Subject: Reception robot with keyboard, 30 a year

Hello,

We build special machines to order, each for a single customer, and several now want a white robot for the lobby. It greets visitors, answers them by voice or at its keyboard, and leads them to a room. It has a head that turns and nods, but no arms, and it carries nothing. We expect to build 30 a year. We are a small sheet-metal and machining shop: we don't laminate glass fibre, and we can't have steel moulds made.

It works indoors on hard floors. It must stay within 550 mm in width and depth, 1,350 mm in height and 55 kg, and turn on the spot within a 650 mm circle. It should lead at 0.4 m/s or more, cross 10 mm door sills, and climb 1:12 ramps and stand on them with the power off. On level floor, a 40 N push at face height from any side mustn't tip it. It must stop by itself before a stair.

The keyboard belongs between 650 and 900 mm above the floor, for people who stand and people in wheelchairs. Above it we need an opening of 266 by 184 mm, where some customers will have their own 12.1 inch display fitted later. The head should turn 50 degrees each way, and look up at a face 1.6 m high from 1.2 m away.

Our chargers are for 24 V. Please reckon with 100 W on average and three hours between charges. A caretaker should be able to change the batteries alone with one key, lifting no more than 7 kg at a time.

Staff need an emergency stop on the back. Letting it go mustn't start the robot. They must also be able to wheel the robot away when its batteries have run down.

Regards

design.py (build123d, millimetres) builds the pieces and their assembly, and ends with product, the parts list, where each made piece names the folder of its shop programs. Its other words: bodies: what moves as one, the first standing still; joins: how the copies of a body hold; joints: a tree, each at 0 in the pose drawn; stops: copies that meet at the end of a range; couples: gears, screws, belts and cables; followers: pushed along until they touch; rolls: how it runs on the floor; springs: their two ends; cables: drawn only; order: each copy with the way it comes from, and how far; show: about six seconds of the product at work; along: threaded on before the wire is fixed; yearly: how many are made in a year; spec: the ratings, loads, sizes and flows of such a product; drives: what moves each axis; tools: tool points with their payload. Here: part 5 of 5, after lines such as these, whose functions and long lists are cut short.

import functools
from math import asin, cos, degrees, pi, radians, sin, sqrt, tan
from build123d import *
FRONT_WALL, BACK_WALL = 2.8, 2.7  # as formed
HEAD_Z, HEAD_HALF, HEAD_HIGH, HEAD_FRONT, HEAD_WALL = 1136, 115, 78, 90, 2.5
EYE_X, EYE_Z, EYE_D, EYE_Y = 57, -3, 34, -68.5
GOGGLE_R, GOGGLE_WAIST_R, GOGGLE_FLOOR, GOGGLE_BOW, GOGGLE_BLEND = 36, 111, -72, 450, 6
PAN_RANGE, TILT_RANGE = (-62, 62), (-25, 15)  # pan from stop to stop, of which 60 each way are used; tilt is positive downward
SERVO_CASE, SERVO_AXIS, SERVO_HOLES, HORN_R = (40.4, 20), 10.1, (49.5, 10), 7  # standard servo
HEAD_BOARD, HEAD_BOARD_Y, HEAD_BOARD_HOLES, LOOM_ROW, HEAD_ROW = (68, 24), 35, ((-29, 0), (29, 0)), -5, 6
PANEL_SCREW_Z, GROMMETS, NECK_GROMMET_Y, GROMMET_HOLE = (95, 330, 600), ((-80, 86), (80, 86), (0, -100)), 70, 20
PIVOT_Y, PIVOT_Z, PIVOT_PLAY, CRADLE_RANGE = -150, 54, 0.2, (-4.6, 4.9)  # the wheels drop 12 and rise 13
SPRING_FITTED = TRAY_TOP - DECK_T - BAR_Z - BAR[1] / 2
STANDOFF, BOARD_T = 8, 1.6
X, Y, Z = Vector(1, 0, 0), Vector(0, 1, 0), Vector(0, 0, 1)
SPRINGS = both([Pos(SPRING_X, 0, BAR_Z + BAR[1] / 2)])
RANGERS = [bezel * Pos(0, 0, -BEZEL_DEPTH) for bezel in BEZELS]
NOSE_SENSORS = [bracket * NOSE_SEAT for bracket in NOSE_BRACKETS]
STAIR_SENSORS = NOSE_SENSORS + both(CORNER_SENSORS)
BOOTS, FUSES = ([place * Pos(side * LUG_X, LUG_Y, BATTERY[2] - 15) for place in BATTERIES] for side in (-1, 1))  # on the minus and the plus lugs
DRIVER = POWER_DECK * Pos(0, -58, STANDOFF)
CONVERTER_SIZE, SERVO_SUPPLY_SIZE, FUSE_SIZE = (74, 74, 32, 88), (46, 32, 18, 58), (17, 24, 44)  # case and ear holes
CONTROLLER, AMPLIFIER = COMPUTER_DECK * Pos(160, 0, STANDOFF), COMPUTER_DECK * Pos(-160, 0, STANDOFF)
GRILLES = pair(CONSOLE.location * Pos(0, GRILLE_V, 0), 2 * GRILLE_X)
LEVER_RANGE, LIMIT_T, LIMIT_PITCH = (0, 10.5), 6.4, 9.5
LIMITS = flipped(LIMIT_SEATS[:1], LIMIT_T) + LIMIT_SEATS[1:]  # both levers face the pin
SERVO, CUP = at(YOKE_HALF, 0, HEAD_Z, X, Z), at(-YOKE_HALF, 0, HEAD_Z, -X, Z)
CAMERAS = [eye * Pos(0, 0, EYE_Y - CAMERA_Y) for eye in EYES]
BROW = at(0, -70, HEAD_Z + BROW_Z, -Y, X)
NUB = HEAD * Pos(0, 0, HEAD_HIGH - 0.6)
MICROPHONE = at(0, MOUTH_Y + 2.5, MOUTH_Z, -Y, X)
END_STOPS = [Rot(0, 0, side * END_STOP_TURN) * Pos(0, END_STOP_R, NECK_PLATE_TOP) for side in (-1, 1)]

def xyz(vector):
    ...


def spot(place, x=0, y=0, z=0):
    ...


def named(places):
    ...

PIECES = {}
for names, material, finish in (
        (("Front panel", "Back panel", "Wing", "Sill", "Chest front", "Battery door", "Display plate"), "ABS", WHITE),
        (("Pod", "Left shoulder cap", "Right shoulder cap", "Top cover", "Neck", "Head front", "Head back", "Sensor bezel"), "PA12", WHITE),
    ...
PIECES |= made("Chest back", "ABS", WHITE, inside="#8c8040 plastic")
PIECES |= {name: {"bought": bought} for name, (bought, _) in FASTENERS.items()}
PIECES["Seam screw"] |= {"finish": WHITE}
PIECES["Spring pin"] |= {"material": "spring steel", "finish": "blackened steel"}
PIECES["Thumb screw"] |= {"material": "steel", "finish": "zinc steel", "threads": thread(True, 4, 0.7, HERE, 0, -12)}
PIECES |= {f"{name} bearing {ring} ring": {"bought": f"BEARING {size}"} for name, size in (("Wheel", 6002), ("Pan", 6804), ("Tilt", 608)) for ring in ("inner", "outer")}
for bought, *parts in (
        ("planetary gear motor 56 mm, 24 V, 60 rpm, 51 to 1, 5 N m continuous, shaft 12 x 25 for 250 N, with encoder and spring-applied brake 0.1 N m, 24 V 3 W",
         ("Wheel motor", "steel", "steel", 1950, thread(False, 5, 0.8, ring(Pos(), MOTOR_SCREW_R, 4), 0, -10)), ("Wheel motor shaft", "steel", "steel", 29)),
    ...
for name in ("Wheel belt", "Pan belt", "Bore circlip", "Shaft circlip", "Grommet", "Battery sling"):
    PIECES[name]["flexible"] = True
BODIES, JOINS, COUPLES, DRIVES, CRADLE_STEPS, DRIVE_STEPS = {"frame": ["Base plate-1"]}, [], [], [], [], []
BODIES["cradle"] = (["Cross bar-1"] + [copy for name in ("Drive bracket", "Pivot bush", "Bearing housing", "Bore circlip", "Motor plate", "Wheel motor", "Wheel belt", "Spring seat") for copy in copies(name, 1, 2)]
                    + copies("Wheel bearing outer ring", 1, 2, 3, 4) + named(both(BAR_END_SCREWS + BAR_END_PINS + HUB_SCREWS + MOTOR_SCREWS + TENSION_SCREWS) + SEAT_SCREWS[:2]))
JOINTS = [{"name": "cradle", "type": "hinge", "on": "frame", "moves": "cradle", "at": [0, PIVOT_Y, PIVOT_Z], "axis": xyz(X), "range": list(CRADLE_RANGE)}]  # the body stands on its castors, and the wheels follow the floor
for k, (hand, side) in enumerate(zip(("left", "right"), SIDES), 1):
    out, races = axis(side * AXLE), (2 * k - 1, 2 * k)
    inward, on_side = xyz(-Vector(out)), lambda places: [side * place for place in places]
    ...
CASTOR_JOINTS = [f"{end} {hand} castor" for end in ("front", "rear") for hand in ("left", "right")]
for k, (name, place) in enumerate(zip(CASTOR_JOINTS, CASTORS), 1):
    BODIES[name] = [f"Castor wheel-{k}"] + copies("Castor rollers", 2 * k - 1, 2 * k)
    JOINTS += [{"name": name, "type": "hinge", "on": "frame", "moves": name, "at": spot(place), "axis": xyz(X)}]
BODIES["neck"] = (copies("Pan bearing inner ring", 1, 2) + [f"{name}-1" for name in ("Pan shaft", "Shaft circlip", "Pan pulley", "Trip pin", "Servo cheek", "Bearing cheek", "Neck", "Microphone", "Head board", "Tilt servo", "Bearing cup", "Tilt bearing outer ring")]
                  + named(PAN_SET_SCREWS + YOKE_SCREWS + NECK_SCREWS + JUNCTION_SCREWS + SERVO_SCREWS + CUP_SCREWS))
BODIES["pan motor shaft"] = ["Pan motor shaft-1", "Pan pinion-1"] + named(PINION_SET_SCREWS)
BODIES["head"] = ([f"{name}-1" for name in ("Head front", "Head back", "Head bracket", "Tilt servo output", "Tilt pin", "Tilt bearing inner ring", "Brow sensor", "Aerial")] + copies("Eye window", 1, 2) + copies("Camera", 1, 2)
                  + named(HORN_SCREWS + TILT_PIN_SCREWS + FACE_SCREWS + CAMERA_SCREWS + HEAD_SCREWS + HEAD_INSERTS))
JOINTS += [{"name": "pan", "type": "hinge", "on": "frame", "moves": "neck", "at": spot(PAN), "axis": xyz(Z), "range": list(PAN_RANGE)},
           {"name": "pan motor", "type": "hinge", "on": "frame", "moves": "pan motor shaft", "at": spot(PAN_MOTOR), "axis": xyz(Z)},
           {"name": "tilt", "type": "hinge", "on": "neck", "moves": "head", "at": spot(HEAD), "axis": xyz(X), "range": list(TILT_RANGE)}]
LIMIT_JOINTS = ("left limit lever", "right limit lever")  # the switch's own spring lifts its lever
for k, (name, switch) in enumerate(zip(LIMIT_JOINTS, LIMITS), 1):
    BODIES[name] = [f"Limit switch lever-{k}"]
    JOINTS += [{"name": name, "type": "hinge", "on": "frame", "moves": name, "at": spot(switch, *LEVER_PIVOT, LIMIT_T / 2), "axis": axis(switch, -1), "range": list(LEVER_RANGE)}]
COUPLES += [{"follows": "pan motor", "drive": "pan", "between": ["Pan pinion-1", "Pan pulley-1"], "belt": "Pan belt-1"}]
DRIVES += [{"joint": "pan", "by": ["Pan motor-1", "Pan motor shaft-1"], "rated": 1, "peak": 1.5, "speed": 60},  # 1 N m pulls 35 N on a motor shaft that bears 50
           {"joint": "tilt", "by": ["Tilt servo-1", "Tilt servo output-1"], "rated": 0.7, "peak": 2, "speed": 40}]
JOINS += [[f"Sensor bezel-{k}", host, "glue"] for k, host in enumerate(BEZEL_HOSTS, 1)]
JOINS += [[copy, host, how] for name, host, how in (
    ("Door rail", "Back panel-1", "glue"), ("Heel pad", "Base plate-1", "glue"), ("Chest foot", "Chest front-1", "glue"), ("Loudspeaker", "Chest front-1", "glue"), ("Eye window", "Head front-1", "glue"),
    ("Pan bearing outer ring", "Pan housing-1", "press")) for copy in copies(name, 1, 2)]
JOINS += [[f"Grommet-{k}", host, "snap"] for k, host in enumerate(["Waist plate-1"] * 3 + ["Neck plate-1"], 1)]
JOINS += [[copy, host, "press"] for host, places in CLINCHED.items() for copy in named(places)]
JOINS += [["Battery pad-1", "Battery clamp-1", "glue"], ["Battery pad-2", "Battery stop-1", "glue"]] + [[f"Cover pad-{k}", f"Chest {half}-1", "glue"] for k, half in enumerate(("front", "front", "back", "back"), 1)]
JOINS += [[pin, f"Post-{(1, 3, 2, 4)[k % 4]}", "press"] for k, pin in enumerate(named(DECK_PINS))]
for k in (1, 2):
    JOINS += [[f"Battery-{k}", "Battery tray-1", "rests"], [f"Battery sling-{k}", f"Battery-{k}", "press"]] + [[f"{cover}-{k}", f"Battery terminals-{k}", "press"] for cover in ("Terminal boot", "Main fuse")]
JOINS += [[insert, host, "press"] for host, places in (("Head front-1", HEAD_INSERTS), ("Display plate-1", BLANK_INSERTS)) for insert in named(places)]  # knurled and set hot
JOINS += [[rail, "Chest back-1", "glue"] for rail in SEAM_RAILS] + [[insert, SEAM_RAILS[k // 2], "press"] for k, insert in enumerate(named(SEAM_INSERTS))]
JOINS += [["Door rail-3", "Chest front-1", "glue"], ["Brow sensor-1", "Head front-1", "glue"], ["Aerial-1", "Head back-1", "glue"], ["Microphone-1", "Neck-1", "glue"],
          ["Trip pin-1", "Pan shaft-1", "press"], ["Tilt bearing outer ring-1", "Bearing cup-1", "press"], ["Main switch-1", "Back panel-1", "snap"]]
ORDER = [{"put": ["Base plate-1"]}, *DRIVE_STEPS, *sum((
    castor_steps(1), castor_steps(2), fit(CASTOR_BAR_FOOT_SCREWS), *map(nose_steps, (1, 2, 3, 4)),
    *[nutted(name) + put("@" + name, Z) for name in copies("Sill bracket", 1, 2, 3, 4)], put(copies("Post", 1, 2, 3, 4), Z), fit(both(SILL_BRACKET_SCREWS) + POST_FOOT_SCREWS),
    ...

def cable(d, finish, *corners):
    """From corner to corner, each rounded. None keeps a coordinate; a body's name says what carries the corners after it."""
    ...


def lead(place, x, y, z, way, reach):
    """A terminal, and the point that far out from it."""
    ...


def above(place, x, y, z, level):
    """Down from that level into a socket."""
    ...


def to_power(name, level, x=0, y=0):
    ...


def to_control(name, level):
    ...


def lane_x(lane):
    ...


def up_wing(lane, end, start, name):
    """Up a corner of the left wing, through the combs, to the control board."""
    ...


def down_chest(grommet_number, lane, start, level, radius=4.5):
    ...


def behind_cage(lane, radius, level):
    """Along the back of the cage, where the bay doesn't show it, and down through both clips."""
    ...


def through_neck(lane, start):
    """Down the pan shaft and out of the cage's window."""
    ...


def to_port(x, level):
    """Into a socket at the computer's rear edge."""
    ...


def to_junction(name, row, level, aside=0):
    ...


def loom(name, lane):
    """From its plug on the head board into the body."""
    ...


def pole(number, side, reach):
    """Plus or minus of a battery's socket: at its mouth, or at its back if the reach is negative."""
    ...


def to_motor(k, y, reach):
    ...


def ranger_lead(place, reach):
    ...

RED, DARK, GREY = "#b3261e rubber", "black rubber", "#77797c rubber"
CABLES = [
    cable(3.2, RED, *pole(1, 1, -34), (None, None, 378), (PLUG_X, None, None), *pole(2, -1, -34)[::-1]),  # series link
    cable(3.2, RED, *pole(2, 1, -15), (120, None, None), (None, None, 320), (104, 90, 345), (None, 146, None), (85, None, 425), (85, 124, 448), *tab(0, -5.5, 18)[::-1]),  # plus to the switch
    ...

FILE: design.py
for k, (side, hand) in enumerate(((-1, "left"), (1, "right"))):  # on that side lie a battery's socket and a motor's plug
    CABLES += [cable(3.2, RED, *lead(FUSES[k], 0, 22, 14.5 - FUSE_SIZE[2], -Z, 21), (None, 136, None), *pole(k + 1, 1, 40)[::-1]),
               cable(3.2, DARK, *lead(BOOTS[k], 0, 14, 8, Y, 30), *pole(k + 1, -1, 28.5)[::-1])]
    over = lambda x, z: [(x, -100, z), (None, 10, None), (None, 56, 140)] * k  # across the cradle to the rear motor, with slack for its swing
    CABLES += [cable(4.5, RED, *lead(DRIVER, side * 24, -34, 8, -Y, 50), (None, None, 150), *over(58, 160), *to_motor(k, 0, 24)),
               cable(3, DARK, *to_power(f"{hand} brake", 458 + 4 * k)[::-1], (side * 40, -142, None), (None, None, 150), *over(70, 160), *to_motor(k, 8, 36)),
               cable(3, GREY, "cradle", *to_motor(k, -8, 14)[:0:-1], "frame", (None, None, 171 + 4 * k), *[(None, 74, None)] * (1 - k), (lane_x(k), None, None), *up_wing(k, 1, 171 + 4 * k, f"{hand} encoder"))]

for k, (end, lane) in enumerate(((-1, 3), (1, 2))):  # the sensors in the bumpers
    CABLES += [cable(3, GREY, *ranger_lead(RANGERS[k], 10.5), (95, None, None), (None, end * 160, 160), (None, end * 88, None), (lane_x(lane), None, None), *up_wing(lane, end, 172, f"ranger {k + 1}")),
               cable(3, GREY, *ranger_lead(NOSE_SENSORS[2 * k], 20), (101, end * 160, 156), (None, end * 84, None), (lane_x(lane + 1), None, None), *up_wing(lane + 1, end, 172, f"stairs {k + 1}")),
               cable(3, GREY, *ranger_lead(NOSE_SENSORS[2 * k + 1], 36), *lead(NOSE_SENSORS[2 * k], 4 * end, 0, -7.5, -Z, 36)[::-1])]  # both stair sensors share that cable
for number, end, first in ((3, -1, 7), (4, 1, 7), (5, 1, 4), (6, -1, 5)):  # the sensors at the corners
    for k, (kind, place) in enumerate((("ranger", RANGERS[number - 1]), ("stairs", STAIR_SENSORS[number + 1]))):
        lane, level = first + k, 180 + 3.5 * k
        across = [] if place.position.X > 0 else [(None, end * (82 + 4 * k), None), (lane_x(lane), None, None)]
        CABLES += [cable(3, GREY, *ranger_lead(place, 14), (None, None, level), *across, *up_wing(lane, end, level + (0 if across else 50), f"{kind} {number}"))]
for k, place in enumerate(GRILLES):
    CABLES += [cable(2.5, DARK, *lead(place, 0, 0, -FRONT_WALL - 5.5, -Z, 20), *down_chest(3, 2.5 - 2 * k, 690, 605 + 4 * k), *above(AMPLIFIER, 12 * k - 6, 26, BOARD_T + 10, 605))]
for k, (switch, side) in enumerate(zip(LIMITS, (1, -1))):
    CABLES += [cable(2, GREY, *lead(switch, 0.8, -9.3, LIMIT_T / 2, -Y, 14), (side * 70, -12, None), (None, 30, None), (side * 1.5, 52, None), (None, NECK_GROMMET_Y, None), (None, None, 984),
                     *behind_cage(3 * k, 1, 616 + 4 * k), (60, 20, None), *to_control("limits", 590))]
for k, place in enumerate(CAMERAS):
    side = 2 * k - 1
    CABLES += [cable(3, DARK, "head", *lead(place, 0, -9, -5.6, -Z, 14), (side * 66, 8, 1122), (side * 52, 36, 1140), "neck", *to_junction(f"camera {k + 1}", HEAD_ROW, 1134)),
               cable(3, DARK, *loom(f"camera {k + 1}", 3 - 3 * k), *to_port(-50 + 14 * k, 590 + 12 - 12 * k))]
CABLES += [
    *[cable(1.5, colour, "neck", *lead(SERVO, SERVO_AXIS, 0, -22 + 2 * core, X, 15), *to_junction("servo", HEAD_ROW, 1161, 2 * core)) for core, colour in enumerate((DARK, RED, GREY), -1)],
    cable(4, GREY, *loom("servo", 1), (60, 40, None), *to_control("servo", 606)),  # three cores
    *[cable(1.5, colour, "neck", *lead(MICROPHONE, 2 * side, 0, -4.5, -Z, 20), (side - 3, None, 1132), *to_junction("microphone", HEAD_ROW, 1132, side)) for side, colour in ((-1, DARK), (1, RED))],
    cable(2, DARK, *loom("microphone", 2), *to_port(-20, 606)),
    cable(2, GREY, "head", *lead(BROW, 0, 0, -11, -Z, 30), (-8, 10, 1180), (-12, 44, 1160), "neck", *to_junction("brow", HEAD_ROW, 1130)),
    cable(2, GREY, *loom("brow", 4), (60, 30, None), *to_control("brow", 598)),
    cable(2, DARK, "head", *lead(NUB, 0, 0, -6, -Z, 14), (-16, 30, 1182), (-20, 32, 1156), "neck", (-13, 16, 1134), (None, 6, 1090), *through_neck(5, 1060), *to_port(-6, 594))]

product = {
    "name": "Reception and guide robot with keyboard",
    "yearly": 30,
    "pieces": PIECES,
    "bodies": BODIES,
    "joins": JOINS,
    "joints": JOINTS,
    "stops": [{"joint": "cradle", "at": end, "between": ["Drive bracket-1", stop]} for end, stop in zip(CRADLE_RANGE, ("Heel pad-1", "Buffer-1"))]
             + [{"joint": "pan", "at": end, "between": ["Trip pin-1", screw]} for end, screw in zip(PAN_RANGE, named(END_STOPS))],
    "couples": COUPLES,
    "followers": [{"joint": name, "between": [f"Limit switch lever-{k}", "Trip pin-1"], "toward": -1} for k, name in enumerate(LIMIT_JOINTS, 1)],
    "springs": [{"copy": f"Drive spring-{k}", "from": ["cradle", spot(place)], "to": ["frame", spot(place, z=SPRING_FITTED)]} for k, place in enumerate(SPRINGS, 1)],
    "rolls": {"along": xyz(-Y), "wheels": [["left wheel", "Tyre-1"], ["right wheel", "Tyre-2"], *([name, *BODIES[name][1:]] for name in CASTOR_JOINTS)]},
    "drives": DRIVES,
    "tools": [{"on": "Head front-1", "at": [0, GOGGLE_FLOOR, HEAD_Z + EYE_Z], "payload_kg": 0}],  # it looks and carries nothing
    "cables": CABLES,
    "order": ORDER,
    "show": [{"move": {"roll": 450}, "seconds": 1.4}, {"move": {"pan": 50}, "seconds": 0.9}, {"move": {"pan": -45, "tilt": -22}, "seconds": 1.7},
             {"move": {"pan": 0, "tilt": 14}, "seconds": 1}, {"move": {"tilt": 0, "roll": 0}, "seconds": 1.3}],
    "spec": {"grams": 51000, "volts": 24, "watts": 100, "run_hours": 3},
}
